**Radio-controlled tracked flail mower for steep banks**

**Who and why**
- Road and waterway operators mow banks too steep for a driver.
- They run and repair their own machines. Damage from stones, wire and stumps is normal.
- Volume: 100 a year.

**Slope and ground**
- Works on slopes of 50 degrees in any direction.
- Standing across the slope, has at least 14 degrees in hand before it tips.
- Mean ground pressure at most 30 kPa.
- Travels at 7 km/h or more.

**Transport**
- Fits the operators' trailers, 1.5 m between the sides.
- At most 2.75 m long with the mower on, and 1.5 t ready to work.

**Mowing and other tools**
- Cuts at least 1.1 m in one pass.
- Takes the operators' other front tools: ISO 730 category 1, lower pins 22 mm and 683 mm apart, top pin 19 mm, mast 650 mm high.
- Drives them by a 1 3/8 inch six-spline shaft at 750 rpm, with at least 15 kW when standing.
- Two hydraulic tool circuits, ISO 16028 couplers, 1/2 inch.
- Lifts a 400 kg tool, its centre of mass 0.4 m ahead of the pins, through at least 350 mm at the pins.
- Tilts the tool at least 12 degrees each way.

**Duty and service**
- Diesel, EU Stage V. Four hours at full power on one filling.
- Full power at 35 °C in dust and chaff.
- Any one cutter can be changed on site with the rotor in place.
- Battery, fuses and hydraulic oil can be reached without lifting out a main unit.

**Safety**
- ISO 4254-1 and ISO 4254-12, including thrown objects.
- Loss of radio or a pressed stop button halts travel, tool and engine, even with one fault in the stop circuit.

**Maker**
- A farm-machinery builder with machining, fabrication, painting and assembly, and regular suppliers of castings, forgings, mouldings, rubber, electronics and hydraulics.

**Design reasoning**

**1. What the slope asks**

At 1300 kg, a 50 degree slope pulls with 1300 × 9.81 × sin 50° = 9.8 kN. I estimate the centre of mass 0.38 m up, 0.72 m ahead of the sprockets and 12 mm to the right. These figures set the stance, the drive and the stops.

**2. A stance that changes**

A fixed undercarriage as wide as the trailer, 1.5 m, tips at atan((750 − 12) / 380) = 63 degrees. The brief asks for 64. So each track frame slides out 210 mm, from 1330 to 1750 mm over the tracks. At full width the angle is atan(863 / 380) = 66 degrees.

Each frame hangs on two 60 mm chromed bars, in acetal bushes inside 80 mm tubes. Fully out, 184 mm of bar stays in the bush. If one track carries everything with the mower raised, about 11.2 kN goes through the front bar, 356 mm outside the bush: 4.0 kNm on 21.2 cm³, or 190 MPa in S355. With the load on the track's outer edge, 115 mm further out, it is 249, against a yield of 335. Shock, and fatigue at the flange's weld, must be worked out before release. Each side has its own 40/25 cylinder, which pulls 13.8 kN at 180 bar. I estimate 7.5 kN is needed while rolling.

**3. Tracks and drive**

Shafts to sliding frames would need telescopic joints, while hoses simply bend. Each sprocket therefore has a 315 cc wheel motor with a spring-applied brake, fed by its own closed-circuit pump.
- **Pull:** twelve teeth at 72 mm pitch give a 137.5 mm radius. Two motors at 800 Nm pull 11.6 kN against 9.8. Rolling resistance comes on top; at 250 bar they pull 16.
- **Speed:** 154 rpm × 12 × 72 mm is 8 km/h.
- **Motor seat:** two ribs and a web carry the overhung sprocket's load into the frame.
- **Rollers:** four a side, paired in bogies that rock 5 degrees over stones. They run on the rubber outside the guide horns.
- **Idler:** it can go back 48 mm for a stone, and 20 mm forward as the track stretches.

**4. Lift by rocking the body**

Separate lift arms would change the drive shaft's angle with every lift. Instead the whole body rocks 12 degrees each way on two 30 mm pins, and carries hitch, top link and power take-off with it. Only tool tilt then changes the cardan shaft's angles.
- **Lift:** two 32/20 cylinders pull the tail down with 8.8 kN each, on an arm of at least 0.446 m: 7.8 kNm. A 400 kg tool, 1.42 m ahead of the pivot, needs 5.6, and the body's own imbalance about 0.7. The pins rise 424 mm.
- **Tilt:** a 40/25 top link pulls 13.8 kN on at least 0.52 m, or 7.2 kNm. The 400 kg tool needs 1.6. Pushing, it gives 22.6 kN, which two ribs on the front wall lead to the side walls.

**5. Power to the tool**

A pump and motor would pass about 77 percent of the engine's 18.4 kW, or 14 kW. That misses 15. A 4:1 gearbox with a wet clutch on the flywheel housing leaves about 215 Nm at 750 rpm, 16.9 kW. A short double-jointed shaft takes up the engine's sway before the stub.

**6. The mower**

A 1:3 bevel gearbox and 180/140 pulleys turn the rotor at 2890 rpm. Hammer tips run on a 272 mm circle at 41 m/s.
- Twenty-four hammers, each 90 mm wide, cut 1250 mm. The bolts' heads are turned so that each can be drawn with the rotor in place.
- The left rotor bearing locates; the right floats 2 mm. Warming by 40 K lengthens the 1.3 m between them by 0.6 mm.
- The mower hangs 67 mm to the right, so at the narrow setting it cuts 27 mm past the right track.
- The flap's cylinder pulls 5.2 kN on 97 mm, 0.5 kNm. A slit rubber curtain hangs behind its lip against thrown stones.

**7. Fluids, heat and stopping on a bank**

- The fuel strainer is weighted and slides to the tank's lowest corner. Both hydraulic tank ports lie under the oil.
- Rubber mounts hold the engine captive and stop it at 3 mm, so it can't sag into the fan shroud, 7 mm from the blades.
- The fan reverses to blow chaff off the screen. A baffle keeps hot air from the cooler's intake.
- Two relays in series feed every valve, pump and governor output. The stop button and the receiver each open both. The controller tries each relay before a start.

**8. Making it, at 100 a year**

- **Laser-cut and folded plate, welded:** frames, body and hood. No tooling to pay off; tabs and slots locate the yoke rails. Track frames, chassis plates and side walls are S355; floor, door, deck cover and hood are S235.
- **Sawn section and tube:** cross boxes, hitch beam, oil tank, rotor tube.
- **Turned C45, S355 and 42CrMo4:** axles, pins, hubs and stubs. The rotor's end plugs are bored in line after welding and straightening, so welding can't spoil their alignment.
- **Bent tube:** the headstock, three bends of one 190 mm radius with straight runs between.
- **Investment casting:** 2400 hammers a year in 42CrMo4, then hardened. The bevelled edge comes from the mould.
- **Rotational moulding:** the HDPE fuel tank, with 26 mm corners and 4 mm walls.
- **Bought:** engine, pumps, motors, valves, cylinders, tracks, gearboxes, drive shafts, bearings, cooler and radio.

**9. Hoses and cables**

Drive hoses leave the body near its pivot, where lifting moves them least, and arch down to the motors. I estimate their tightest bend at 160 mm. Each cable to the sealed control box has its own gland.

**10. Assembly and service**

1. Weld and coat the chassis, track frames, body and mower; press in the bushes.
2. Lower the body between the chassis plates; fit pivot pins, lift cylinders and oil tank.
3. Build the track units and slide them in; pin the width cylinders.
4. Fit valves and hose blocks, then lower in engine, gearbox and pumps as one unit.
5. Fit cooler, shafts, top link, silencer, fuel tank and covers.
6. Balance the rotor, build the mower, pin it on and couple its shaft.

Two hatches with four screws each open on to battery, fuses and oil. The deck cover slides 8 mm forward and lifts off.

**11. Check against the brief**

| Target | Verdict |
|---|---|
| 50 degrees in any direction | Missed pointing downhill with the mower raised: it tips at about 49, and sooner at full lift or with a heavier tool. The mower must stay down there. A tilt sensor on the controller's board and a pressure switch in the lift's valve section therefore block lifting there, and travel while the cylinders carry the tool, from an angle to be worked out for the heaviest tool. That angle must allow for the body, which at full lift stands 5 + 12 = 17 degrees nose up and hides as much of the slope from the sensor. Pointing uphill it tips at about atan(720 / 380) = 62. Grip (a friction of 1.19) and engine lubrication to be tested. Handbooks give tracks on firm earth about 0.9, enough for 42 degrees, so steeper banks are missed too until a winch at the top holds the machine. Its pull, and where its rope takes hold as the machine turns, have yet to be worked out |
| 14 degrees in hand across | 16 at full width, 10 at the narrowest, so it must be widened first; estimates, to be tested. Until the switches in both width cylinders show full stroke, the same sensor allows only the way back above 45 degrees, an angle that the test must confirm |
| Ground pressure | Met: 12.75 kN on 0.53 m² is 24 kPa, of 30 allowed |
| 7 km/h | Met: 8 |
| 1.5 m trailer, 2.75 m long | Met: 1.41 m and 2.46 m |
| 1.5 t | Met by estimate: 1.3 t; to be weighed |
| 1.1 m cut | Met: 1.25 m |
| Hitch, shaft and coupler sizes | Met: lower pins 22 mm and 2 × 341.5 = 683 mm apart, top pin 19 mm, 1 3/8 inch six-spline stub, 1/2 inch ISO 16028; the top link, drawn on a 652 mm mast, adjusts to 650 |
| Two tool circuits | Missed while the hydraulic top link is coupled: two are fitted, but it takes one, so the tool has one. The top link must get its own valve section; room for that and for two more couplers has yet to be found on the front wall |
| 15 kW at the shaft | 16.9 by estimate, standing; to be tested |
| 400 kg lift | Met in cylinder force; structure to be tested |
| 350 mm lift, 12 degrees tilt | Met: 424 mm, 15 degrees |
| Four hours | Met by estimate: 30 litres at 5.5 l/h is 5.5 hours |
| Stage V | Met by the bought engine |
| 35 °C in chaff | To be tested |
| Cutter change, service access | Met: each hammer's bolt draws out past the fitted rotor, and eight screws free both hatches |
| ISO 4254, stop circuit | Designed in; to be tested. On the bank each wheel brake must hold 9.8 × 0.1375 / 2 = 0.67 kNm, which the motor's specification has yet to state. The rotor has no brake and runs on behind its freewheel after a stop: its run-down time has to be worked out, and a brake added if that is too long |

Weak spots I accept:
- Climbing takes power from the mower.
- Clearance is 108 mm under the chassis plates, but only 66 mm under the inner frame plates beside the tracks.
- The left track always runs at least partly on uncut grass, and both do at full width.
- The motors have no speed sensors, so the operator trims any drift.
- Tools geared for 540 rpm can't be used at full engine speed. They fit the same shaft, so after each start the controller holds the engine to 540 × 4 = 2160 rpm while the shaft is driven, until the operator confirms a 750 rpm tool on the radio.

The model that follows has neither the top link's own valve section nor the winch. Both hold up its release, and so do the angle from which lifting is blocked, the slide bars' strength under shock and fatigue, the wheel brakes' holding torque and the rotor's run-down time.

design.py (build123d, millimetres) builds the pieces and their assembly, and ends with product, the parts list, where each made piece names the folder of its shop programs. Its other words: bodies: what moves as one, the first standing still; joins: how the copies of a body hold; joints: a tree, each at 0 in the pose drawn; stops: copies that meet at the end of a range; loops: pins that close a linkage; couples: gears, screws, belts and cables; rolls: how it runs on the floor; cables: drawn only; order: each copy with the way it comes from, and how far; show: about six seconds of the product at work; along: threaded on before the wire is fixed; yearly: how many are made in a year; spec: the ratings, loads, sizes and flows of such a product; drives: what moves each axis; tools: tool points with their payload. Part 1 of 7:

FILE: design.py
"""Radio-controlled tracked slope carrier with a front flail mower.

x points to the machine's right, y forward and z up; the origin lies on the floor under the sprockets.
The body rocks on the undercarriage to lift the tool. Its sizes are given in the frame BODY, and the
mower's in the frame MOWER, whose origin lies on the rotor's axis in line with the carrier's middle.
A corner of an outline is (a, b) or (a, b, radius); a pair of x sizes holds for the right side.
"""

import functools
import math
from collections import namedtuple

from build123d import *


SIDES = (-1, 1)
LEFT, RIGHT, BACK, AHEAD, DOWN, UP = (-1, 0, 0), (1, 0, 0), (0, -1, 0), (0, 1, 0), (0, 0, -1), (0, 0, 1)
CLEAR = {3: 3.4, 4: 4.5, 5: 5.5, 6: 6.6, 8: 9, 10: 11, 12: 13.5, 16: 17.5}  # clearance hole of each screw
BEND_RADIUS = 1.5  # inside radius of every fold, in thicknesses
CHAMFER = 0.8  # lead-in on turned pieces
EDGE_BREAK = 0.3  # on the cut edges that a hand meets
SEAT_GRIP = 0.02  # an N7 seat on an outer ring
SEAT = 0.01  # interference of a bearing on its shaft
PRESS = 0.08  # interference of a bush in its bore


def polar(radius, angle, centre=(0, 0)):
    return centre[0] + radius * math.cos(math.radians(angle)), centre[1] + radius * math.sin(math.radians(angle))


def ring(radius, count, start=0, centre=(0, 0)):
    return [polar(radius, start + 360 * k / count, centre) for k in range(count)]


def grid(centre, along, across):
    return [(centre[0] + i * along / 2, centre[1] + j * across / 2) for i in SIDES for j in SIDES]


def swung(point, centre, angle):
    """The point after a turn about the centre."""
    start = math.degrees(math.atan2(point[1] - centre[1], point[0] - centre[0]))
    return polar(math.dist(point, centre), start + angle, centre)


def seen(frame, point):
    """A side-view point of the frame, as (y, z) of the frame that holds it."""
    return tuple((frame * Pos(0, *point)).position)[1:]


# Tracks: 230 x 72 x 44
WIDTH_MIN, WIDTH_MAX = 1330, 1750
TRACK_W, TRACK_PITCH, TRACK_LINKS, SPROCKET_TEETH = 230, 72, 44, 12
TRACK_R, TRACK_INNER_R, TREAD_DEPTH = 175, 127, 20
TRACK_X = (WIDTH_MIN - TRACK_W) / 2
WIDTH_STROKE = (WIDTH_MAX - WIDTH_MIN) / 2
WHEELBASE = (TRACK_LINKS - SPROCKET_TEETH) / 2 * TRACK_PITCH
TRACK_WINDOW, TRACK_GROOVE, TREAD_SWEEP = (26, 38), 32, 34
HORN_GAP, HORN_W, HORN_H = 28, 20, 27  # guide horns inside the track
SPROCKET_AT, IDLER_AT = (0, TRACK_R), (WHEELBASE, TRACK_R)
WHEEL_T, SPROCKET_TIP_R, SPROCKET_BORE = 20, 150, 80
SPROCKET_BOLTS = ring(60, 6)

# Track frames
INNER_X, INNER_T, OUTER_X, OUTER_T, SPROCKET_COVER_T = 418, 12, 640, 8, 4
FRAME_X = INNER_X + INNER_T
FRAME_SPAN = OUTER_X - FRAME_X
FRAME_LOW, FRAME_TOP, FRAME_NOSE = 66, 284, 1195
TAIL_Y, TAIL_TOP, TIE_EYE, TIE_EYE_D = -308, 348, (-230, 314), 32
SPROCKET_COVER_END, SPROCKET_COVER_R, SPROCKET_COVER_SCREWS = 222, 105, [(202, 100), (202, 250)]
CROSS_BOX, CROSS_BOX_AT = (140, 40, 4), [(260, 208), (484, 208)]
LASHING_AT, LASHING_D, LASHING_H = (1003, 150), 74, 9
MOTOR_PILOT, MOTOR_FLANGE_T, MOTOR_BACK_X, MOTOR_BOLTS = 160, 16, 324, grid(SPROCKET_AT, 140, 140)
MOTOR_RIB_T, MOTOR_RIB_W, MOTOR_RIB_GAP, MOTOR_RIB_Y = 10, 76, 166, (-70, CROSS_BOX_AT[0][0] - CROSS_BOX[0] / 2)
ROLLER_R, ROLLER_L, ROLLER_WAIST_D, ROLLER_FLANK = 64, 136, 56, HORN_GAP / 2 + HORN_W + 2
ROLLER_Z = TRACK_R - TRACK_INNER_R + ROLLER_R
BOGIE_AT, BOGIE_ARM, BOGIE_STOP, BOGIE_SWING = [(378, ROLLER_Z), (793, ROLLER_Z)], 117, 56, 5
BOGIE_GAP, BOGIE_T, BOGIE_PIN_D, BOGIE_BUSH_D, BOGIE_BUSH_L, BOGIE_BUSH_LIP = 142, 12, 25, 28, 21, 1.5
BOGIE_TUBE_D, BOGIE_NECK_D = 42, 38
STOP_SCREW, STOP_HEAD_D, STOP_PLAY = 20, 30, 0.5
ROLLER_BEARING, IDLER_BEARING, ROLLER_FACE, IDLER_FACE = (20, 47, 14), (30, 62, 16), 64, 44  # 6204, 6206, and their outer faces from the wheel's middle
IDLER_HUB_D, IDLER_HUB_L, IDLER_PILOT, IDLER_FLANGE, IDLER_BOLTS = 80, 90, 84, (132, 12), ring(54, 4, 45)
YOKE_T, YOKE_WEB_Y, YOKE_WEB_T, YOKE_SPAN, YOKE_PLAY, RECOIL, TAKE_UP = 20, 980, 25, (FRAME_X + 1, OUTER_X - 1), 0.5, 48, 20
RAIL_T, RAIL_GAP, RAIL_Y, RAIL_TAB_Y, RAIL_TAB_L, TIE_Y = 12, 94, (1025, 1165), (1030, 1130), 6, 900
RAIL_Z = [TRACK_R + s * (RAIL_GAP + RAIL_T) / 2 for s in SIDES]
IDLER_SLOT_AT, IDLER_SLOT = (WHEELBASE + (TAKE_UP - RECOIL) / 2, TRACK_R), (RECOIL + TAKE_UP + 22, 22)
TENSIONER_Z, BULKHEAD_Y, BULKHEAD_T, GREASE_HOLE = 185, 616, 25, (708, 235)
TENSIONER_D, TENSIONER_BORE, TENSIONER_ROD, TENSIONER_END, TENSIONER_FLOOR = 58, 48, 36, 280, 150
CARRIER_D, CARRIER_W, CARRIER_LUG_T = 72, 29, 20
CARRIER_AT = (478, TRACK_R + TRACK_INNER_R - CARRIER_D / 2)
CARRIER_LUG_X = OUTER_X + OUTER_T - CARRIER_W - 1 - CARRIER_LUG_T
MOTOR_GUARD_T, MOTOR_GUARD_X = 3, 322
MOTOR_GUARD = [(-320, 208), (-305, 296), (-172, 342), (30, 336)]
GUARD_FOOT_Y, GUARD_FOOT_T = -306, 6

# Chassis and width slides
CHASSIS_X, CHASSIS_T, CHASSIS_TOP, CHASSIS_LOW = 292, 20, 365, 108
GUIDE_AT = [(-236, 215), (700, 165)]
GUIDE_D, GUIDE_BORE, GUIDE_SEAT, GUIDE_END_X = 80, 66, 68, 400
SLIDE_D, SLIDE_L, SLIDE_FLANGE_T, SLIDE_BOLT_PITCH = 60, 420, 12, 90
SLIDE_BUSH_L, SLIDE_BUSH_LIP, SLIDE_PLAY, BUSH_SCREW_X = 190, 4, 0.5, (345, 380)
WIDTH_RAM_AT, WIDTH_EYE_X, WIDTH_EYE_W, WIDTH_FLANGE_T, WIDTH_BOLT_PITCH = (250, 150), 385, 24, 12, 76
LUG_T = 10
STEP_T, STEP, STEP_NOTCH_X, STEP_HOLE_PITCH = 4, [(-285, 272), (-285, 312), (-215, 312)], 150, 148

# Body: it stands 5 degrees nose up
TILT, LIFT_RANGE = 5, (-12, 12)
BODY = Rot(TILT, 0, 0)
PIVOT, PIVOT_D, PIVOT_BUSH_D, PIVOT_L, PIVOT_BOSS_D, PIVOT_FLANGE = (450, 277), 30, 36, 44, 50, (96, 10)
PIVOT_SCREW_R, LIFT_AXIS, GREASE_WAY = 36, seen(BODY, PIVOT), (4, -48)
PIVOT_SCREWS, PIVOT_HOUSING_SCREWS, PIVOT_PIN_SCREWS = (ring(PIVOT_SCREW_R, 3, a, c) for a, c in ((0, (0, 0)), (90, PIVOT), (-90, LIFT_AXIS)))
WALL_X, WALL_T, DECK_Z = 274, 8, 920
SKIN_X = WALL_X + WALL_T
FLOOR_Z, FLOOR_T, FRONT_Y, FRONT_T = 222, 5, 1045, 8
FLOOR_TOP = FLOOR_Z + FLOOR_T
WALL = [(-112, 292, 15), (-204, 866, 10), (-224, 880, 12), (-216, 930, 24), (-160, 925, 60), (-90, DECK_Z, 60), (40, DECK_Z, 20),
        (78, 958, 20), (160, 958, 20), (197, DECK_Z, 20), (675, DECK_Z, 40), (830, 1020, 190), (975, DECK_Z, 25), (1058, DECK_Z, 50),
        (1122, 830, 60), (1130, 632, 15), (1080, 612, 10), (1080, 212, 20), (330, 212, 100)]
ENGINE_WINDOW = [(5, 530, 25), (215, 530, 20), (260, 575, 20), (360, 575, 20), (405, 530, 20), (530, 530, 30), (530, 825, 30),
                 (140, 825, 20), (90, 778, 20), (-45, 778, 25)]
HOSE_WINDOW = [(398, 342, 12), (512, 342, 15), (532, 282, 15), (602, 282, 22), (586, 360, 40), (545, 428, 20), (470, 444, 30), (398, 444, 12)]
SUMP_WINDOW = [(195, 324, 15), (358, 324, 15), (358, 425, 15), (130, 425, 15)]
LEVEL_WINDOW = [(695, 718, 14), (958, 718, 14), (958, 782, 7), (918, 738, 10), (735, 738, 10), (695, 782, 7)]
SWITCH_WINDOW = [(592, 622, 6), (612, 622, 4), (612, 586, 18), (654, 586, 18), (654, 622, 4), (676, 640, 6), (676, 708, 6), (592, 708, 6)]
WALL_TABS, STRUT_HOSE_AT, STRUT_HOSE_SLOT = [(278, 896), (535, 896)], (-72, 525), (58, 24)
WALL_BOLTS, WALL_ROW_LEAN = [(880, 273), (1016, 300)], 16
WALL_ROWS = [polar(r, 90 + WALL_ROW_LEAN, foot) for foot, row in zip([*WALL_BOLTS, (909, 290)], ((24, 42), (24, 45, 66), (0, 16, 32))) for r in row]
WALL_RIB_Z, WALL_RIB_T, WALL_RIB_DEPTH = (530, 820), 10, (25, 70)  # across the front wall; their depth at the ends and in the middle
FLOOR_WINDOW_AT, FLOOR_WINDOW = (0, 410), (400, 70)  # for the width hoses and the sump's drain
PANEL_T = 2
SIDE_PANEL = [(-22, 495, 25), (235, 495, 20), (275, 542, 20), (345, 542, 20), (385, 495, 20), (556, 495, 50), (556, 858, 36), (120, 858, 20),
              (65, 814, 30), (-86, 814, 10), (-66, 722), (-66, 700), (-42, 602), (-42, 580)]
RIB_Z, RIB_H, RIB_SLOPE, RIB_RETURN = (600, 720), 14, 48, 14
SIDE_PANEL_SCREWS = [(465, 843), (465, 511), (18, 511), (104, 810), (28, 797), (-62, 797)]
FRONT_HATCH_AT, FRONT_HATCH = (778, 403), (272, 160)
FRONT_HATCH_SCREWS = [(FRONT_HATCH_AT[0] + y, FRONT_HATCH_AT[1] + z) for y, z in ((-123, 0), (123, 0), (0, -67), (0, 67))]
REAR_HATCH = [(88, 472, 26), (215, 472, 20), (240, 456, 20), (372, 456, 15), (392, 478, 12), (458, 478, 14), (458, 448, 6), (392, 448, 8),
              (392, 296, 15), (170, 296, 20), (88, 432, 30)]
REAR_HATCH_SCREWS = [(157, 457), (425, 463), (200, 310), (375, 310)]
DOOR_T, DOOR_BROW, DOOR_FOOT, DOOR_LEAN, DOOR_SWING = 3, (-203, 880), 322, 9, 80
DOOR = BODY * Pos(0, *DOOR_BROW) * Rot(DOOR_LEAN, 0, 0)  # y points inward from the door's face, z up along it
DOOR_L = (DOOR_BROW[1] - DOOR_FOOT) / math.cos(math.radians(DOOR_LEAN))
SCREEN_W, SCREEN_TOP, SCREEN_H, SCREEN_CORNER, SCREEN_LAP = 500, -26, 470, (44, 55), 11
MAGNET_D, MAGNET_H, MAGNET_X, MAGNET_Z, MAGNET_STUD = 25, 8, 150, -532, 14
GRIP_W, GRIP_REACH = 110, (40, 53)  # the notch for a hand, into the floor and up behind the door
DOOR_RIB_X, DOOR_RIB_T, STAY_EYE, STAY_FOOT, STAY_PIN = 262, 10, (40, -125), (-96, 399), (8, 12)  # the gas spring's eye on the door and its foot on the wall
SILL_Z, SILL_T, HINGE_AT, HINGE_X, HINGE_W, HINGE_LEAF, HINGE_T = 908, 5, (-60, 914), 195, 54, 32, 3
HINGE_SCREWS, HINGE_PAD, HINGE_PAD_T, DECK_PLAY = [(x, 17) for x in (-16, 16)], (2, 24), 2.5, 0.5
DECK = [(HINGE_AT[0] + HINGE_PAD[0], SILL_Z - DECK_PLAY), (36, SILL_Z - DECK_PLAY), (80, 954), (158, 954), (196, DECK_Z), (690, DECK_Z)]
DECK_SLOT_X, DECK_SLOT = 118, (24, 28)
KNOB_AT, ANTENNA_AT, BEACON_AT, BEACON_PITCH = (22, 670), (196, 660), (-98, 565), 44
CLEANER_X, CLEANER_Z, CLEANER_Y, CLEANER_FEET, CLEANER_OUTLET = -197, 982, (272, 600), (310, 430), 540
SILENCER_X, SILENCER_Z, SILENCER_D, SILENCER_Y, TAILPIPE_Y, TAILPIPE_Z, TAILPIPE_D = 124, 912, 148, (275, 580), 622, 1063, 43
SILENCER_GAP, HEAT_SHIELD_Y, HEAT_SHIELD_Z, HEAT_SHIELD_W = 12, 668, (802, 950), 88  # the gap lets the engine move on its mounts

# Lift cylinders, hitch and top link
Ram = namedtuple("Ram", "bore outside rod pin eye_w neck end closed stroke port", defaults=[12])
PISTON_L, RAM_CAP = 20, 8
STRUT_TOP, STRUT_FOOT, STRUT_X, STRUT_EYE_W, STRUT_PIN_D, STRUT_BOSS_D = (-188, 897), (-117, 332), 330, 22, 25, 42
STRUT_PLATE_T, STRUT_PLATE_SCREWS = 10, [(-80, 838), (-32, 833)]
STRUT_PLATE = [(-224, 880, 12), (-216, 930, 24), (-160, 925, 60), (-92, 918, 30), (6, 834, 10), (-10, 817, 8), (-130, 817, 20), (-204, 864, 10)]
STRUT_L = [math.dist(swung(seen(BODY, STRUT_TOP), LIFT_AXIS, a), STRUT_FOOT) for a in (LIFT_RANGE[1], 0, LIFT_RANGE[0])]
LIFT_RAM = Ram(32, 42, 20, STRUT_PIN_D, STRUT_EYE_W, 36, 365, STRUT_L[0], STRUT_L[2] - STRUT_L[0])
HITCH, HITCH_X, HITCH_PIN_D, TOP_PIN_D, EYE_T, EYE_R = (1473, 260), 341.5, 22, 19, 20, 45  # ISO 730 category 1: eyes 683 apart
BALL_D, BALL_W, SOCKET_D, TOP_EYE_W = 44, 35, 54, 44  # ISO 730 category 1: the lower link's ball, and the top link's eye
BEAM_AT, BEAM, BEAM_L, ARM_T = (1327, 255), (80, 80, 5), 736, 12
BEAM_BACK, BEAM_FRONT = BEAM_AT[0] - BEAM[0] / 2, BEAM_AT[0] + BEAM[0] / 2
POST_X, POST_TOP = 150, 525
MAST_H, MAST_LEAN, PITCH_RANGE = 652, 8.7, (-15, 15)
MAST = BODY * Pos(0, *HITCH) * Rot(-MAST_LEAN, 0, 0)  # origin between the hitch pins, z up the headstock
TOP_PIN = polar(MAST_H, 90 - MAST_LEAN, HITCH)
LINK_ANCHOR, LINK_GAP = (950, 684), 54
LINK_L = [math.dist(swung(TOP_PIN, HITCH, a), LINK_ANCHOR) for a in (PITCH_RANGE[1], 0, PITCH_RANGE[0])]
TOP_RAM = Ram(40, 50, 25, TOP_PIN_D, LINK_GAP - 2, 36, 430, LINK_L[0], LINK_L[2] - LINK_L[0], 34)
COUPLERS = [(110 + 45 * k, 665) for k in range(4)]

# Engine bay
CRANK_Z, PTO_Z, FAN_Z, ALTERNATOR_AT = 475, 350, 635, (165, 640)
ENGINE_Y, BELL_Y, BELL_D, GEARBOX_Y, PUMP_L = 160, 530, 330, (610, 720), 95
FAN_BELT_Y, FAN_BELT_W, CRANK_PULLEY_D, FAN_PULLEY_D, ALTERNATOR_PULLEY_D = 140, 12, 120, 100, 64
BELL_BOLTS = [polar(148, a, (0, CRANK_Z)) for a in (30, 150, 210, 330)]
PUMP_PILOT, PUMP_BOLT_PITCH, PUMP_SHAFT_D = 82.55, 106.4, 15.9  # SAE A two-bolt flange, with a nine-tooth spline
BRACKET_AT, BRACKET_BOLT_PITCH, BRACKET_T, BRACKET_DROP = [(314, 495), (590, 472)], (48, 42), 10, 48
MOUNT_X, MOUNT_H, MOUNT_CUP, MOUNT_CORE_D, ENGINE_FOOT_T = 213, 40, (54, 32), 28, 12
GEAR_PUMP_AT, GEAR_PUMP_Y = (-150, 560), 185
RISER_Y, RISER_TOP = 400, 800
COOLER_Y, COOLER_X, COOLER_Z, COOLER_BOLTS = (-50, 15), 235, (400, 860), [(255, 435), (255, 838)]
SHROUD_END, FAN_GUARD_SCREWS = 119, ring(210, 4, -45)
SHROUD, BAFFLE_Y, BAFFLE_GROMMET_AT, BAFFLE_GROMMET = (430, 410), 23, (251, 554), (28, 32)
PTO_D, PTO_END, PTO_RPM, PTO_RATIO = 34.9, 1155, 750, 4  # the 1 3/8 inch six-spline stub of ISO 500; this carrier's tools are geared for 750 rpm
PTO_GROOVE, PTO_GROOVE_D = 38, 29.4  # ISO 500: the groove for the yoke's bolt, from the stub's end
STUB_GAP, LOCK_GRIP = 40, 52  # from a stub's end to its cross, and across the yoke's boss
LOCK_AT = (PTO_GROOVE_D / 2 + 5.1, -STUB_GAP - PTO_GROOVE)
Flange = namedtuple("Flange", "bore bolt holes lobe plate boss ring")
PTO_BEARING = Flange(35, 12, grid((0, 0), 92, 92), 12.5, 16, 34, (1.5, 44.4))  # UCF 207
PTO_BEARING_BOLTS = [(x, PTO_Z + z) for x, z in PTO_BEARING.holes]
SHAFT_CROSS_Y, SHAFT_HOLE = (778, 895), 88  # the jointed shaft behind the stub, and the hole in the front wall through which it goes in
SHIELD_HALF, SHIELD_T, SHIELD_END = 72, 3, 1268  # ISO 4254-1: it laps the cardan shaft's guard by 50 mm
HATCH_X, BATTERY_HATCH_Z, OIL_HATCH_Z, HATCH_LAP = (82, 266), (FLOOR_TOP - 1, 452), (575, 705), 26  # the openings in the front wall
TRAY_T, TRAY_Z, TRAY_Y, TRAY_HALF, TRAY_SCREWS = 4, 715, 690, WALL_X - 0.5, [(808, 686), (990, 686)]
CLEAT_SCREWS, POCKET_SCREWS, POCKET_Y, POCKET_X, POCKET_T, SWITCH_AT = [(630, 878), (662, 878)], [(570, 755), (606, 755)], (552, 682), 222, 4, (633, 648)
POCKET_RELIEF = (18, 14)  # outward and forward from the left pocket's rear edge
TANK_X, TANK_WALL, TANK_R, TUNNEL, TANK_CAP_Y, TANK_NECK = 268, 4, 26, (110, 64), 950, (58, 26)
FILLER_D, FUEL_BOSS_D, FUEL_THREAD = 50, 32, 24
TANK_Y, TANK_Z = (TRAY_Y + 3, FRONT_Y - 1), (TRAY_Z, DECK_Z)
FUEL_PICKUP_AT, FUEL_WEIGHT_AT, FUEL_WEIGHT, TANK_CLAMP_Y = (-220, 872), (0, 760), (18, 36), 830
TANK_CLAMP_SCREWS = [(TANK_CLAMP_Y + y, DECK_Z + 27) for y in (-28, 28)]
OIL_TANK_AT, OIL_TANK, OIL_TANK_H, OIL_PLATE_T, OIL_LID_T, OIL_SEAM = (-177, 905), (180, 260, 6), 322, 8, 16, 4
OIL_TANK_BOLTS = [(OIL_TANK_AT[0] + OIL_TANK[0] / 2 + 20, y) for y in (815, 935)]
OIL_LID_Z = FLOOR_TOP + OIL_PLATE_T + OIL_TANK_H
OIL_FILTER_AT, OIL_FILTER_H, OIL_CAP_AT, OIL_NECK, OIL_DRAIN_AT, OIL_LEVEL_Z = (-215, 965), 46, (-135, 915), (30, 55), (OIL_TANK_AT[0], 1000), 495
OIL_BAFFLE_X, OIL_BAFFLE, PLUG_PITCH = -173, (180, 235, 3), 1.5
(OIL_TANK_BACK, OIL_TANK_FRONT), OIL_PORT_D, OIL_PORT_L = (OIL_TANK_AT[1] + s * OIL_TANK[1] / 2 for s in SIDES), 24, 26
OIL_PORTS = {"suction": (-130, OIL_TANK_BACK, 295), "return": (-200, OIL_TANK_BACK, 350)}  # both lie under the oil on any slope
OIL_FILTER_BOLTS = [(OIL_FILTER_AT[0], OIL_FILTER_AT[1] + s * 56) for s in SIDES]
BATTERY_AT, BATTERY, LEDGE, LEDGE_H = (174, 860), (175, 207, 190), 10, 10.5  # EN 50342-2 size L1, with a ledge at the foot of each end
BATTERY_FRAME_T, BATTERY_BAR = 10, (150, 44, 6)  # the frame is lower than the ledge, so that the bars squeeze
BATTERY_BOLTS = grid(BATTERY_AT, 120, BATTERY[1] + 44)
BATTERY_POSTS = [(BATTERY_AT[0] - 62, BATTERY_AT[1] + s * 72, FLOOR_TOP + BATTERY[2] + 18) for s in SIDES]
HOSE_BLOCK_AT, HOSE_BLOCK = (200, 675), (76, 76, 150)
HOSE_BLOCK_BOLTS = [(HOSE_BLOCK_AT[0] - HOSE_BLOCK[0] / 2 - 14, HOSE_BLOCK_AT[1] + y) for y in (-22, 22)]
VALVE_X, VALVE_Z, VALVE_DEPTH, VALVE_BOLTS = (70, 262), (500, 590), 70, [(85, 575), (247, 575)]
FUSE_BOX_AT, FUSE_BOX, FUSE_BOX_PITCH = (174, 370), (116, 84, 46), 80
BOX_AT, BOX, BOX_WALL, BOX_LID_T = (-95, 825), (180, 130, 42), 3, 3
BOX_LID_SCREWS, BOX_EARS = grid((0, 0), BOX[0] - 14, BOX[1] - 14), [(s * (BOX[0] / 2 + 9), 0) for s in SIDES]
BOARD, BOARD_T, BOARD_Z, BOARD_SCREWS = (150, 100), 2, 10, grid((0, 0), 140, 90) + grid((0, 0), 0, 90)[:2]
GLAND_X, GLAND_Y, GLAND_Z, GLAND_L = (-66, -47, -28, -9, 10, 31, 55), (14, 32), 24, 16  # each in line with its plug
RECEIVER_AT, RECEIVER_SCREWS = (62, 768), [(-42, 0), (42, 0)]

# Mower: the hood stands 8 degrees nose up
MOWER_TILT, ROTOR_AT = 8, (1846, 302)
MOWER = Pos(0, *ROTOR_AT) * Rot(MOWER_TILT, 0, 0)
MAST_ON_MOWER = MOWER.inverse() * MAST
CUT_W, MOWER_X, HOOD_HALF, CHEEK_T, HOOD_T, HOOD_TOP = 1250, 67, 629, 10, 4, 157
HOOD_X = (MOWER_X - HOOD_HALF, MOWER_X + HOOD_HALF)
HOOD = [(-338, 6), (-285, 40), (-195, HOOD_TOP), (120, HOOD_TOP), (134, 122)]
LINER = [(-118, HOOD_TOP - 1.5 * HOOD_T), (-165, 70), (-165, -50)]
HOOD_SLOT_Y, HOOD_SLOT, HOOD_SLOT_PITCH = (-178, 62), (72, 6), 154
SIDE_PLATE = [(124, 161, 8), (150, 106, 10), (184, 101, 14), (200, 62, 10), (290, 58, 10), (277, 4, 40), (187, -67, 250), (38, -119, 300),
              (-223, -108, 400), (-301, -90, 200), (-392, -58, 10), (-364, -4, 10), (-291, 44, 10), (-200, 161, 8)]
SKID = [(-85, -93, 4), (38, -97, 250), (178, -46, 200), (262, 20, 6), (284, 6, 6), (206, -88, 220), (44, -151, 300), (-85, -139, 10)]
SKID_SCREWS = [(-62, -104), (160, -63)]
SCRAPER, SCRAPER_BOLT_X = (76, 6), [MOWER_X + x for x in (-500, 0, 500)]
ROTOR_D, ROTOR_WALL, ROTOR_HALF, PLUG_AT, PLUG_L, PLUG_BOSS, PLUG_STOCK = 102, 8, 623, 600, 24, (78, 6), 1
BALANCE_X, BALANCE_WEIGHT = 600, (36, 14)
FLAILS, FLAIL_R, FLAIL_PHASES = 24, 73, (0, 180, 90, 270, 180, 0, 270, 90)  # this order balances force and moment
HAMMER_W, HAMMER_EYE_W, HAMMER_EYE_R, HAMMER_TIP = 90, 24, 19, (24, 61)
FLAIL_GAP, FLAIL_LUG_T, FLAIL_BUSH_D, FLAIL_BUSH_L = 25, 8, 22, 24.6  # the bush slips between the coated lugs
FLAIL_PITCH = (CUT_W - HAMMER_W) / (FLAILS - 1)
STUB_PILOT, STUB_FLANGE, STUB_SCREWS, STUB_D = 40, (80, 10), ring(30, 4, 45), 42
ROTOR_BEARING, BEARING_SHOULDER, BEARING_FLOAT, CIRCLIP = (35, 72, 28), 662, 2, (75, 2.5)  # sealed 22207, and DIN 472 72 x 2.5
STUB_CLIP, STUB_CLIP_END = (33, 1.5), 4  # DIN 471 35 x 1.5, and the idle stub's length beyond its bearing
BEARING_END = (BEARING_SHOULDER, BEARING_SHOULDER - BEARING_FLOAT)  # the left bearing locates the rotor, and the right one floats
HOUSING_PILOT, HOUSING_FLANGE, HOUSING_NOSE_D, HOUSING_CAP_D, HOUSING_END, HOUSING_BOLTS = 110, (160, 10), 96, 52, 666, ring(67, 6, 90)
PULLEY_D, PULLEY_W, PULLEY_AT, PULLEY_HUB, PULLEY_BORE, KEY = (140, 180), 50, 658, (668, 701), 30, (8, 7, 28)
BEVEL_AT, BEVEL_HALF, BEVEL_RATIO, BEVEL_NOSE, BEVEL_BOLT_PITCH = (-20, 263), 62, 3, 90, 84
BEVEL_BOLTS = grid(BEVEL_AT, BEVEL_BOLT_PITCH, BEVEL_BOLT_PITCH)
BELT_TRAVEL = (-25, 15)  # of the gearbox in its slots: down to lay the belt on, up to take up its stretch
POT_D, POT_BASE_D, POT_L, POT_SCREWS = 200, 128, 210, ring(48, 4, 45)  # ISO 4254-1: it laps the cardan shaft's guard by 50 mm
CROSS_AT = [seen(BODY, (PTO_END + STUB_GAP, PTO_Z)), seen(MOWER, (-245, BEVEL_AT[1]))]  # the cardan shaft's two crosses
GUARD_T, GUARD_POST_L, GUARD_CAP_W, GUARD_POSTS = 3, 75, 66, [(-45, 122), (30, 122)]
GUARD_DEPTH = GUARD_T + GUARD_POST_L
GUARD_BACK = [(-52, -90), (-110, -30), (-150, 250), (-88, 410), (-20, 410)]
GUARD_FRONT = [(-20, 410), (45, 410), (105, 300), (105, -40), (50, -90), (-49, -90)]
ARCH_D, ARCH_WALL, ARCH_R, ARCH_KNEE, ARCH_TOP, ARCH_FOOT, FOOT_T = 60, 5, 190, 62, 568, 57, 12
CLEVIS_GAP, MAST_GAP = BALL_W + 3, TOP_EYE_W + 2
HOSE_GUIDE_T, HOSE_GUIDE_RUN, HOSE_EYE_D, HOSE_EYE_DROP = 8, 95, 60, 42
GROUND_AT, GROUND_D, GROUND_WALL, GROUND_HALF, GROUND_SHAFT_D = (-390, -109), 121, 4, 575, 20
GROUND_DISC_T, GROUND_DISC_INSET, GROUND_SEAT_D, GROUND_SHOULDER, GROUND_FILLET = 20, 6, 35, 580, 2
GROUND_BRACKET_T, GROUND_BRACKET_BOLTS = 12, [(-170, -78), (-222, -72), (-280, -56)]
GROUND_BEARING = Flange(GROUND_SHAFT_D, 10, [(-45, 0), (45, 0)], 11.5, 11, 25.5, (2.3, 33.3))  # UCFL 204
FLAP_AT, FLAP_SWING, FLAP_T, FLAP_CHEEK_T, FLAP_BUSH_D = (160, 80), 50, 4, 6, 22
FLAP = [(140, 114), (307, 114), (297, 68)]
CURTAIN_T, CURTAIN_HALF, CURTAIN_DROP, CURTAIN_STRIPS, CURTAIN_BAR_T, CURTAIN_BAR_DROP = 6, HOOD_HALF - 3, (14, 240), 8, 3, 107  # down the flap's lip
CURTAIN_BOLTS = [(MOWER_X + 150 * k, 31) for k in range(-4, 5)]
FLAP_RAM_X, FLAP_ANCHOR, FLAP_LEVER, FLAP_GAP = 430, (-75, 192), (267, 170), 22
FLAP_L = [math.dist(swung(FLAP_LEVER, FLAP_AT, a), FLAP_ANCHOR) for a in (FLAP_SWING, 0)]
FLAP_RAM = Ram(25, 35, 16, 12, FLAP_GAP - 2, 26, 200, FLAP_L[0], FLAP_L[1] - FLAP_L[0])


# ---------------------------------------------------------------- features

CUT = Mode.SUBTRACT


def outline(corners, mode=Mode.ADD):
    """Adds the face within the corners to the sketch; a corner with a radius is rounded."""
    points, runs = [Vector(c[0], c[1]) for c in corners], []
    for k, corner in enumerate(corners):
        here = points[k]
        back, on = (points[k - 1] - here).normalized(), (points[(k + 1) % len(points)] - here).normalized()
        if len(corner) < 3 or not corner[2]:
            runs.append([here])
            continue
        half = math.radians(back.get_angle(on)) / 2
        reach, sag = corner[2] / math.tan(half), corner[2] / math.sin(half) - corner[2]
        runs.append([here + back * reach, here + (back + on).normalized() * sag, here + on * reach])
    edges = []
    for run, following in zip(runs, runs[1:] + runs[:1]):
        if len(run) == 3:
            edges.append(Edge.make_three_point_arc(*run))
        if (following[0] - run[-1]).length > 1e-6:
            edges.append(Edge.make_line(run[-1], following[0]))
    face = Face(Wire(edges))
    add(face if face.normal_at().Z > 0 else -face, mode=mode)


def pad(along, across, radius=0, mode=Mode.ADD):
    """Adds a rectangle between two pairs of sizes to the sketch."""
    outline([(along[i], across[j], radius) for i, j in ((0, 0), (1, 0), (1, 1), (0, 1))], mode)


def discs(d, centres, mode=Mode.ADD):
    with Locations(*centres):
        Circle(d / 2, mode=mode)


def holes(d, centres):
    discs(d, centres, CUT)


def slots(length, width, centres, angle=0, mode=CUT):
    with Locations(*centres):
        SlotOverall(length, width, rotation=angle, mode=mode)


def windows(size, centres, radius=2, mode=CUT):
    with Locations(*centres):
        RectangleRounded(*size, radius, mode=mode)


def band(circles, grow=0, mode=Mode.ADD):
    """Adds what a taut band encloses round the circles (a, b, radius), which are listed anticlockwise."""
    edges, spans = [], []
    for a, b in zip(circles, circles[1:] + circles[:1]):
        heading = math.degrees(math.atan2(b[1] - a[1], b[0] - a[0]))
        spans.append(heading - math.degrees(math.acos((a[2] - b[2]) / math.dist(a[:2], b[:2]))))
    for k, (a, b) in enumerate(zip(circles, circles[1:] + circles[:1])):
        wrap = (spans[k] - spans[k - 1]) % 360
        edges.append(Edge.make_three_point_arc(*(polar(a[2] + grow, spans[k] - wrap * f, a) for f in (1, 0.5, 0))))
        edges.append(Edge.make_line(polar(a[2] + grow, spans[k], a), polar(b[2] + grow, spans[k], b)))
    add(Face(Wire(edges)), mode=mode)


def folded(line, t):
    """The corners of a folded sheet's section: the line is one face, and the metal lies to its right."""
    points, near, far = [Vector(*p) for p in line], [], []
    ways = [(b - a).normalized() for a, b in zip(points, points[1:])]
    for point, before, after in zip(points, ways[:1] + ways, ways + ways[-1:]):
        turn, inside = before.cross(after).Z, BEND_RADIUS * t
        shift = (before + after).cross(Vector(UP)) * (t / (1 + before.dot(after)))
        radii = (0, 0) if abs(turn) < 1e-9 else (inside, inside + t) if turn > 0 else (inside + t, inside)
        near.append((point.X, point.Y, radii[0]))
        far.append((point.X + shift.X, point.Y + shift.Y, radii[1]))
    return near + far[::-1]


def fold(line, t, plane, span):
    """Adds a folded sheet whose section lies in the plane, from span[0] to span[1] along its normal."""
    with BuildSketch(plane.offset(span[0])) as section:
        outline(folded(line, t))
    extrude(section.sketch, amount=span[1] - span[0])


def break_cut_edges(part, t, size):
    """Chamfers the outline and the cut-outs of a flat or folded sheet, on both faces; a size of 0 leaves the blank as cut."""
    if not size:
        return
    normals = {}
    for face in part.faces():
        for edge in face.edges():
            normals.setdefault(edge, []).append(face.normal_at(edge @ 0.5))
    skins = [face for face in part.faces() if face.area > t * sum(edge.length for edge in face.edges()) / 2]
    chamfer([edge for face in skins for edge in face.edges() if not edge.is_closed and normals[edge][0].dot(normals[edge][-1]) < 0.99], size)


def rod(d, start, end, mode=Mode.ADD):
    way = Vector(end) - Vector(start)
    add(Solid.make_cylinder(d / 2, way.length, Plane(origin=start, z_dir=way)), mode=mode)


def rod_x(d, x, centre=(0, 0), mode=Mode.ADD):
    rod(d, (x[0], *centre), (x[1], *centre), mode)


def rod_y(d, y, centre=(0, 0), mode=Mode.ADD):
    rod(d, (centre[0], y[0], centre[1]), (centre[0], y[1], centre[1]), mode)


def rod_z(d, z, centre=(0, 0), mode=Mode.ADD):
    rod(d, (*centre, z[0]), (*centre, z[1]), mode)


def block(x, y, z, radius=0, mode=Mode.ADD):
    """Adds a box between three pairs of sizes, its edges rounded."""
    x, y, z = sorted(x), sorted(y), sorted(z)
    box = Solid.make_box(x[1] - x[0], y[1] - y[0], z[1] - z[0], Plane((x[0], y[0], z[0])))
    add(box.fillet(radius, box.edges()) if radius else box, mode=mode)


def about(centre, size):
    return centre - size / 2, centre + size / 2


def spin(corners, mode=Mode.ADD):
    """Revolves the corners (radius, z) about z."""
    with BuildSketch(Plane.XZ) as half:
        outline(corners)
    revolve(half.sketch, Axis.Z, mode=mode)


def turn(outside, inside=None):
    """Adds a turned shape about z. Each list is z, diameter, z, diameter, ..., z; proud edges are chamfered."""

    def side(steps, way):
        corners, sizes = [], steps[1::2]
        for k, d in enumerate(sizes):
            for z, toward, other in ((steps[2 * k], 1, sizes[k - 1] if k else None), (steps[2 * k + 2], -1, sizes[k + 1] if k + 1 < len(sizes) else None)):
                step = 0 if not d else d if other is None else way * (d - other)
                chamfered = [(d / 2 - way * CHAMFER, z)] * (step > 2.4 * CHAMFER) + [(d / 2, z + toward * CHAMFER)]
                corners += chamfered[::toward] if step > 0 else [(d / 2, z)]
        return corners

    spin(side(outside, 1) + side(inside or [outside[0], 0, outside[-1]], -1)[::-1])


def tap_blind(d, depth, z, way, floor=0):
    """Cuts a blind tapped hole on the z axis, from the face at z inward; the core hole runs to the floor, or 4 pitches deeper."""
    core, floor = d - PITCH[d], floor or depth + 4 * PITCH[d]
    corners = [(0, 0), (d / 2, 0), (d / 2, depth), (core / 2, depth), (core / 2, floor), (0, floor + core / 2 / math.tan(math.radians(70)))]
    spin([(r, z + way * h) for r, h in corners], CUT)


def splines(plane, length, play=0.0, mode=Mode.ADD):
    """Adds the 1 3/8 inch six-spline section of ISO 500."""
    with BuildSketch(plane) as section:
        with PolarLocations(0, 3):
            Rectangle(PTO_D + 2, 8.6 + play)
        Circle((PTO_D + play) / 2, mode=Mode.INTERSECT)
        Circle((28 + play) / 2)
    extrude(section.sketch, amount=length, mode=mode)


def pto_stub(plane, length):
    """Adds a splined stub from its end, with the groove for the yoke's bolt."""
    splines(plane, length)
    add(Solid.make_torus(LOCK_AT[0], LOCK_AT[0] - PTO_GROOVE_D / 2, plane.offset(PTO_GROOVE)), mode=CUT)


def prism(plane, across_flats, height, mode=Mode.ADD):
    with BuildSketch(plane) as section:
        RegularPolygon(across_flats / 2, 6, major_radius=False)
    extrude(section.sketch, amount=height, mode=mode)


def facing_ahead(y):
    """The plane at y, whose sketch has x and z as its axes; an extrusion toward +y has a negative amount."""
    return Plane.XZ.offset(-y)


def on_door(depth, z):
    """A point of the door's frame in the body's side view."""
    return seen(BODY.inverse() * DOOR, (depth, z))


def on_mast(ahead, up):
    """A point of the headstock's frame in the mower's side view."""
    return seen(MAST_ON_MOWER, (ahead, up))


def square_to(a, b, share):
    """The plane of a folded sheet's face that runs from a to b in the side view; its x is the machine's."""
    origin = Vector(0, *a) + (Vector(0, *b) - Vector(0, *a)) * share
    return Plane(origin, x_dir=RIGHT, z_dir=Vector(RIGHT).cross(Vector(0, *b) - Vector(0, *a)))


# ---------------------------------------------------------------- standard parts

PITCH = {3: 0.5, 4: 0.7, 5: 0.8, 6: 1, 8: 1.25, 10: 1.5, 12: 1.75, 16: 2, 20: 2.5}
HEXAGON = {5: (8, 3.5), 6: (10, 4), 8: (13, 5.3), 10: (16, 6.4), 12: (18, 7.5), 16: (24, 10)}  # across flats, head
PLAIN_NUT = {"ISO4032 M12": (18, 10.8), "ISO4035 M20": (30, 10)}  # across flats, height
LOCK_NUT = {5: (4.7, 6.2), 6: (5.2, 7), 8: (6.8, 9.2), 10: (8.4, 11.4), 12: (10.8, 14.4), 16: (14.8, 19.6)}  # hexagon, whole height
CAP_HEAD = {3: (5.5, 2.5), 4: (7, 3), 10: (16, 8), 12: (18, 10), 20: (STOP_HEAD_D, 17)}  # diameter, key
BUTTON_HEAD = {5: (9.5, 2.75, 3), 6: (10.5, 3.3, 4), 8: (14, 4.4, 5)}  # diameter, height, key
WASHER, WIDE_WASHER = {10: (10.5, 20, 2), 16: (17, 30, 3)}, (13, 37, 3)  # bore, outside, thickness; the wide one is ISO 7093 M12


@functools.cache
def make_standard(designation):
    """A screw, nut or washer on z = 0; a screw's shank points to -z."""
    norm, size = designation.split()
    d, *length = (int(n) for n in size[1:].split("x"))
    with BuildPart() as part:
        if length:
            rod_z(d, (-length[0], 0))
        if norm == "ISO4017":
            prism(Plane.XY, *HEXAGON[d])
        elif norm == "ISO4762":
            rod_z(CAP_HEAD[d][0], (0, d))
            prism(Plane.XY.offset(d / 2), CAP_HEAD[d][1], d, CUT)
        elif norm == "ISO7380":
            across, high, key = BUTTON_HEAD[d]
            spin([(0, 0), (across / 2, 0), (across / 2, 0.3 * high), (0.36 * across, 0.75 * high), (0.2 * across, high), (0, high)])
            prism(Plane.XY.offset(0.4 * high), key, high, CUT)
        elif norm == "ISO4026":
            chamfer(part.edges().sort_by(Axis.Z)[0], d / 10)
            prism(Plane.XY, d / 2, -0.4 * d, CUT)
        elif norm == "ISO7040":
            prism(Plane.XY, HEXAGON[d][0], LOCK_NUT[d][0])
            rod_z(0.9 * HEXAGON[d][0], LOCK_NUT[d])
            rod_z(d, (0, LOCK_NUT[d][1]), mode=CUT)
        elif designation in PLAIN_NUT:
            prism(Plane.XY, *PLAIN_NUT[designation])
            rod_z(d, (0, PLAIN_NUT[designation][1]), mode=CUT)
        elif norm == "ISO7089":
            rod_z(WASHER[d][1], (0, WASHER[d][2]))
            rod_z(WASHER[d][0], (0, WASHER[d][2]), mode=CUT)
    return part.part


WELD_NUT_HOLE, WELD_NUT_H = 10.5, 6.5  # DIN 929 M8


def make_weld_nut():
    """Its collar finds the hole in the sheet."""
    with BuildPart() as part:
        prism(Plane.XY, 14, WELD_NUT_H)
        rod_z(WELD_NUT_HOLE - 0.2, (-1, 0))
        rod_z(8, (-1, WELD_NUT_H), mode=CUT)
    return part.part


def make_ring(bore, outside, width):
    """A washer, or one ring of a bearing, on z = 0."""
    with BuildPart() as part:
        with BuildSketch():
            Circle(outside / 2)
            Circle(bore / 2, mode=CUT)
        extrude(amount=width)
    return part.part


def make_inner_ring(bore, outside, width):
    return make_ring(bore, bore + 0.32 * (outside - bore), width)


def make_outer_ring(bore, outside, width):
    """With its balls and seals."""
    return make_ring(bore + 0.32 * (outside - bore) + 0.1, outside, width)


def make_box_tube(section, length, edge_break=0):
    """A sawn length of hollow section along x, from x = 0."""
    with BuildPart() as part:
        with BuildSketch(Plane.YZ):
            RectangleRounded(*section[:2], 2 * section[2])
            RectangleRounded(section[0] - 2 * section[2], section[1] - 2 * section[2], section[2], mode=CUT)
        extrude(amount=length)
        if edge_break:
            chamfer(part.faces().filter_by(Axis.X).edges(), edge_break)
    return part.part


def make_round_tube(d, wall, half, edge_break=0):
    """A sawn length of tube, or of bar if it has no wall, along x about its middle."""
    with BuildPart() as part:
        with BuildSketch(Plane.YZ.offset(-half)):
            Circle(d / 2)
            if wall:
                Circle(d / 2 - wall, mode=CUT)
        extrude(amount=2 * half)
        if edge_break:
            chamfer(part.faces().filter_by(Axis.X).edges(), edge_break)
    return part.part


# ---------------------------------------------------------------- undercarriage
# Plates lie in the side view and are extruded from x = 0, so that one piece serves both sides.


def make_chassis_plate():
    tower, notch = about(LIFT_AXIS[0], 104), about(WIDTH_RAM_AT[0], 32)
    with BuildPart() as part:
        with BuildSketch(Plane.YZ):
            outline([(-294, 158, 35), (-294, CHASSIS_TOP, 45), (45, CHASSIS_TOP, 60), (165, 268, 60), (tower[0] - 12, 268, 15),
                     (tower[0], CHASSIS_TOP, 15), (tower[1], CHASSIS_TOP, 15), (tower[1] + 20, 262, 20), (765, 228, 40), (765, CHASSIS_LOW, 30),
                     (notch[1], CHASSIS_LOW), (notch[1], WIDTH_RAM_AT[1] + 17, 15), (notch[0], WIDTH_RAM_AT[1] + 17, 15), (notch[0], CHASSIS_LOW),
                     (100, CHASSIS_LOW, 100), (-120, 158, 100)])
            holes(GUIDE_D + 0.4, GUIDE_AT)
            slots(74, 24, [(-205, 326)])  # lashing eye
            holes(PIVOT_D + 0.3, [LIFT_AXIS])
            holes(10, PIVOT_PIN_SCREWS)
            holes(16, [STRUT_FOOT])
            holes(CLEAR[10], [(y, WIDTH_RAM_AT[1]) for y in about(WIDTH_RAM_AT[0], WIDTH_BOLT_PITCH)])
        extrude(amount=CHASSIS_T)
    return part.part


def make_guide_tube():
    """Bored from each end for a slide bush."""
    floor = GUIDE_END_X - SLIDE_BUSH_L - 2
    with BuildPart() as part:
        turn([-GUIDE_END_X, GUIDE_D, GUIDE_END_X], [-GUIDE_END_X, GUIDE_SEAT, -floor, GUIDE_BORE, floor, GUIDE_SEAT, GUIDE_END_X])
        for x in BUSH_SCREW_X:
            for s in SIDES:
                rod_x(6, (0, GUIDE_D), (0, s * x), CUT)
    return part.part


def make_step(edge_break=EDGE_BREAK):
    """The tread over the rear guide, with two notches for a lashing strap."""
    with BuildPart() as part:
        fold(STEP, STEP_T, Plane.YZ, (-CHASSIS_X, CHASSIS_X))
        for s in SIDES:
            block(about(s * STEP_NOTCH_X, 20), (STEP[0][0] - 1, STEP[0][0] + 22), (STEP[0][1] + 12, STEP[1][1] + 1), mode=CUT)
        for k in range(4):
            rod_z(CLEAR[8], (STEP[1][1] - STEP_T, STEP[1][1]), ((k - 1.5) * STEP_HOLE_PITCH, STEP[0][0] + 34), CUT)
        break_cut_edges(part.part, STEP_T, edge_break)
    return part.part


def make_slide_bush():
    """Pressed in, and pegged by the tips of two screws"""
    with BuildPart() as part:
        turn([-SLIDE_BUSH_L, GUIDE_SEAT + 0.1, 0, GUIDE_D, SLIDE_BUSH_LIP], [-SLIDE_BUSH_L, SLIDE_D + SLIDE_PLAY, SLIDE_BUSH_LIP])
        for x in BUSH_SCREW_X:
            rod_x(CLEAR[6], (0, GUIDE_D), (0, x - GUIDE_END_X), CUT)
    return part.part


def make_slide_bar():
    """Welded into its flange in a chamfer on each face, and dressed flush; the chamfers are left off"""
    return make_round_tube(SLIDE_D, 0, SLIDE_L / 2, EDGE_BREAK)

def make_rear_flange(edge_break=EDGE_BREAK):
    """Carries the rear slide bar and, on its finger, the motor guard; it doubles the tie eye."""
    with BuildPart() as part:
        with BuildSketch(Plane.YZ):
            outline([(-299, 150, 15), (-299, 292, 20), (-266, TAIL_TOP, 30), (-150, TAIL_TOP, 100), (28, 338, 6), (28, 306, 10), (-165, 290, 30), (-165, 150, 15)])
            holes(SLIDE_D + 0.3, GUIDE_AT[:1])
            holes(CLEAR[12], grid(GUIDE_AT[0], SLIDE_BOLT_PITCH, SLIDE_BOLT_PITCH))
            holes(TIE_EYE_D, [TIE_EYE])
        extrude(amount=SLIDE_FLANGE_T)
        break_cut_edges(part.part, SLIDE_FLANGE_T, edge_break)
    return part.part


def make_front_flange():
    with BuildPart() as part:
        with BuildSketch(Plane.YZ):
            RectangleRounded(SLIDE_BOLT_PITCH + 40, SLIDE_BOLT_PITCH + 40, 15)
            holes(SLIDE_D + 0.3, [(0, 0)])
            holes(CLEAR[12], grid((0, 0), SLIDE_BOLT_PITCH, SLIDE_BOLT_PITCH))
        extrude(amount=SLIDE_FLANGE_T)
    return part.part


def make_motor_guard_right(edge_break=EDGE_BREAK):
    """Arches over the rear guide and the wheel motor, and is notched round the strut's foot."""
    edge = INNER_X - SLIDE_FLANGE_T
    with BuildPart() as part:
        fold(MOTOR_GUARD, MOTOR_GUARD_T, Plane.YZ, (MOTOR_GUARD_X, edge))
        block((MOTOR_GUARD_X, STRUT_X + 30), (MOTOR_GUARD[2][0] + 14, MOTOR_GUARD[3][0] + 1), (300, 360), mode=CUT)
        with BuildSketch(square_to(*MOTOR_GUARD[:2], 0)):
            outline([(MOTOR_GUARD_X + 14, 0), (edge, 0), (edge, 54)])
        extrude(amount=2 * MOTOR_GUARD_T, both=True, mode=CUT)
        break_cut_edges(part.part, MOTOR_GUARD_T, edge_break)
    return part.part


def make_motor_guard_left(edge_break=EDGE_BREAK):
    with BuildPart() as part:
        add(mirror(make_motor_guard_right(edge_break), Plane.YZ, mode=Mode.PRIVATE))
    return part.part


def make_guard_foot():
    """Shields the rear guide from behind; its window leaves the lower nut free."""
    width = INNER_X - MOTOR_GUARD_X
    with BuildPart() as part:
        with BuildSketch(facing_ahead(GUARD_FOOT_T / 2)):
            pad((0, width), (166, 246), 4)
            pad((width - 48, width - 10), (178, 224), 4, CUT)
        extrude(amount=GUARD_FOOT_T)
    return part.part


def idler_slots():
    """A slot in which the head of the idler's screw runs free, and one for the tab of each rail."""
    slots(*IDLER_SLOT, [IDLER_SLOT_AT])
    for z in RAIL_Z:
        pad((RAIL_TAB_Y[0] - 0.3, RAIL_TAB_Y[1] + 0.3), about(z, RAIL_T + 0.4), mode=CUT)


def make_inner_plate():
    with BuildPart() as part:
        with BuildSketch(Plane.YZ):
            outline([(TAIL_Y, 156, 15), (TAIL_Y + 6, 292, 20), (-268, TAIL_TOP, 30), (-150, TAIL_TOP, 100), (30, 326, 100), (120, FRAME_TOP, 100),
                     (FRAME_NOSE, FRAME_TOP, 85), (FRAME_NOSE, FRAME_LOW, 105), (-95, FRAME_LOW, 40), (-165, 142, 30)])
            holes(SLIDE_D + 0.5, GUIDE_AT)
            holes(CLEAR[12], grid(GUIDE_AT[0], SLIDE_BOLT_PITCH, SLIDE_BOLT_PITCH))
            holes(12, [*grid(GUIDE_AT[1], SLIDE_BOLT_PITCH, SLIDE_BOLT_PITCH), *MOTOR_BOLTS])
            holes(MOTOR_PILOT + 0.4, [SPROCKET_AT])
            holes(BOGIE_PIN_D + 0.3, BOGIE_AT)
            holes(TIE_EYE_D, [TIE_EYE])
            idler_slots()
        extrude(amount=INNER_T)
    return part.part


def make_outer_plate():
    with BuildPart() as part:
        with BuildSketch(Plane.YZ):
            outline([(182, FRAME_LOW, 6), (182, FRAME_TOP, 6), (FRAME_NOSE, FRAME_TOP, 85), (FRAME_NOSE, FRAME_LOW, 105)])
            holes(CARRIER_D + 10, [CARRIER_AT])
            holes(BOGIE_PIN_D + 0.3, BOGIE_AT)
            swing = BOGIE_SWING - math.degrees(STOP_PLAY / BOGIE_STOP)
            for pivot in BOGIE_AT:
                with Locations(pivot):  # the stop screw's head reaches right through the curved slot, and beds in its ends
                    SlotArc(Edge.make_three_point_arc(*(polar(BOGIE_STOP, 90 + k * swing) for k in (-1, 0, 1))), STOP_HEAD_D + 2 * STOP_PLAY, mode=CUT)
                slots(56, 22, [(pivot[0] + s * BOGIE_ARM, pivot[1]) for s in SIDES], 90)
            holes(48, [GREASE_HOLE])
            holes(CLEAR[12], [LASHING_AT])
            holes(8, SPROCKET_COVER_SCREWS)
            idler_slots()
        extrude(amount=OUTER_T)
    return part.part


def make_sprocket_cover(edge_break=EDGE_BREAK):
    with BuildPart() as part:
        with BuildSketch(Plane.YZ):
            pad((0, SPROCKET_COVER_END), about(TRACK_R, 2 * SPROCKET_COVER_R))
            discs(2 * SPROCKET_COVER_R, [SPROCKET_AT])
            holes(CLEAR[8], SPROCKET_COVER_SCREWS)
        extrude(amount=SPROCKET_COVER_T)
        break_cut_edges(part.part, SPROCKET_COVER_T, edge_break)
    return part.part


def make_cross_box():
    return make_box_tube(CROSS_BOX, FRAME_SPAN)


def thrust_plate(span, top):
    """A plate across the frame, about the tensioner's axis; below that axis only a tongue reaches between the rollers' treads."""
    tongue = ROLLER_FLANK - 6
    outline([(span[0], top), (span[0], 1), (-tongue, 1, 5), (-tongue, -28, 12), (tongue, -28, 12), (tongue, 1, 5), (span[1], 1), (span[1], top)])
    holes(CLEAR[16], [(0, 0)])


def make_bulkhead():
    """Takes the tensioner's thrust, and stays 35 mm under the horns of the track's top run"""
    with BuildPart() as part:
        with BuildSketch(facing_ahead(BULKHEAD_T / 2)):
            thrust_plate((FRAME_X - TRACK_X, OUTER_X - TRACK_X), 55)
        extrude(amount=BULKHEAD_T)
    return part.part


def make_frame_tie():
    """Ties the frame's plates together and forks round the idler; its prongs are the upper rails of the idler's yoke"""
    inner, outer, back = FRAME_X - TRACK_X, OUTER_X - TRACK_X, WHEELBASE - RECOIL - TRACK_INNER_R - 5
    with BuildPart() as part:
        with BuildSketch(Plane.XY.offset(-RAIL_T / 2)):
            pad((inner, outer), (TIE_Y, RAIL_Y[1]))
            pad((inner - RAIL_TAB_L, outer + RAIL_TAB_L), RAIL_TAB_Y)
            pad(about(0, 2 * (ROLLER_FLANK + 6)), (back, WHEELBASE + TRACK_R), 25, CUT)
        extrude(amount=RAIL_T)
    return part.part


def make_yoke_rail():
    """A lower rail of the idler's yoke; its tab is plug-welded in the plate's slot."""
    with BuildPart() as part:
        with BuildSketch(Plane.XY.offset(-RAIL_T / 2)):
            pad((0, YOKE_T + 1), RAIL_Y)
            pad((-RAIL_TAB_L, 0), RAIL_TAB_Y)
        extrude(amount=RAIL_T)
    return part.part


def make_motor_rib():
    """One above and one below the wheel motor carry the overhung sprocket's moment to the motor web"""
    back, front = MOTOR_RIB_Y[0], MOTOR_RIB_Y[1] - MOTOR_RIB_T
    with BuildPart() as part:
        with BuildSketch(Plane.XY.offset(-MOTOR_RIB_T / 2)):
            outline([(0, back), (24, back, 10), (MOTOR_RIB_W, 30, 40), (MOTOR_RIB_W, front), (0, front)])
        extrude(amount=MOTOR_RIB_T)
    return part.part


def make_motor_web():
    """Joins the motor's two ribs to the rear cross box"""
    with BuildPart() as part:
        with BuildSketch(facing_ahead(0)):
            Rectangle(MOTOR_RIB_W, MOTOR_RIB_GAP + 2 * MOTOR_RIB_T)
        extrude(amount=MOTOR_RIB_T)
    return part.part


def make_carrier_lug():
    foot = CROSS_BOX_AT[1][1] + CROSS_BOX[1] / 2 - CARRIER_AT[1]
    with BuildPart() as part:
        with BuildSketch(Plane.YZ):
            outline([(-30, foot), (30, foot), (24, 26, 18), (-24, 26, 18)])
            holes(20, [(0, 0)])
        extrude(amount=CARRIER_LUG_T)
    return part.part
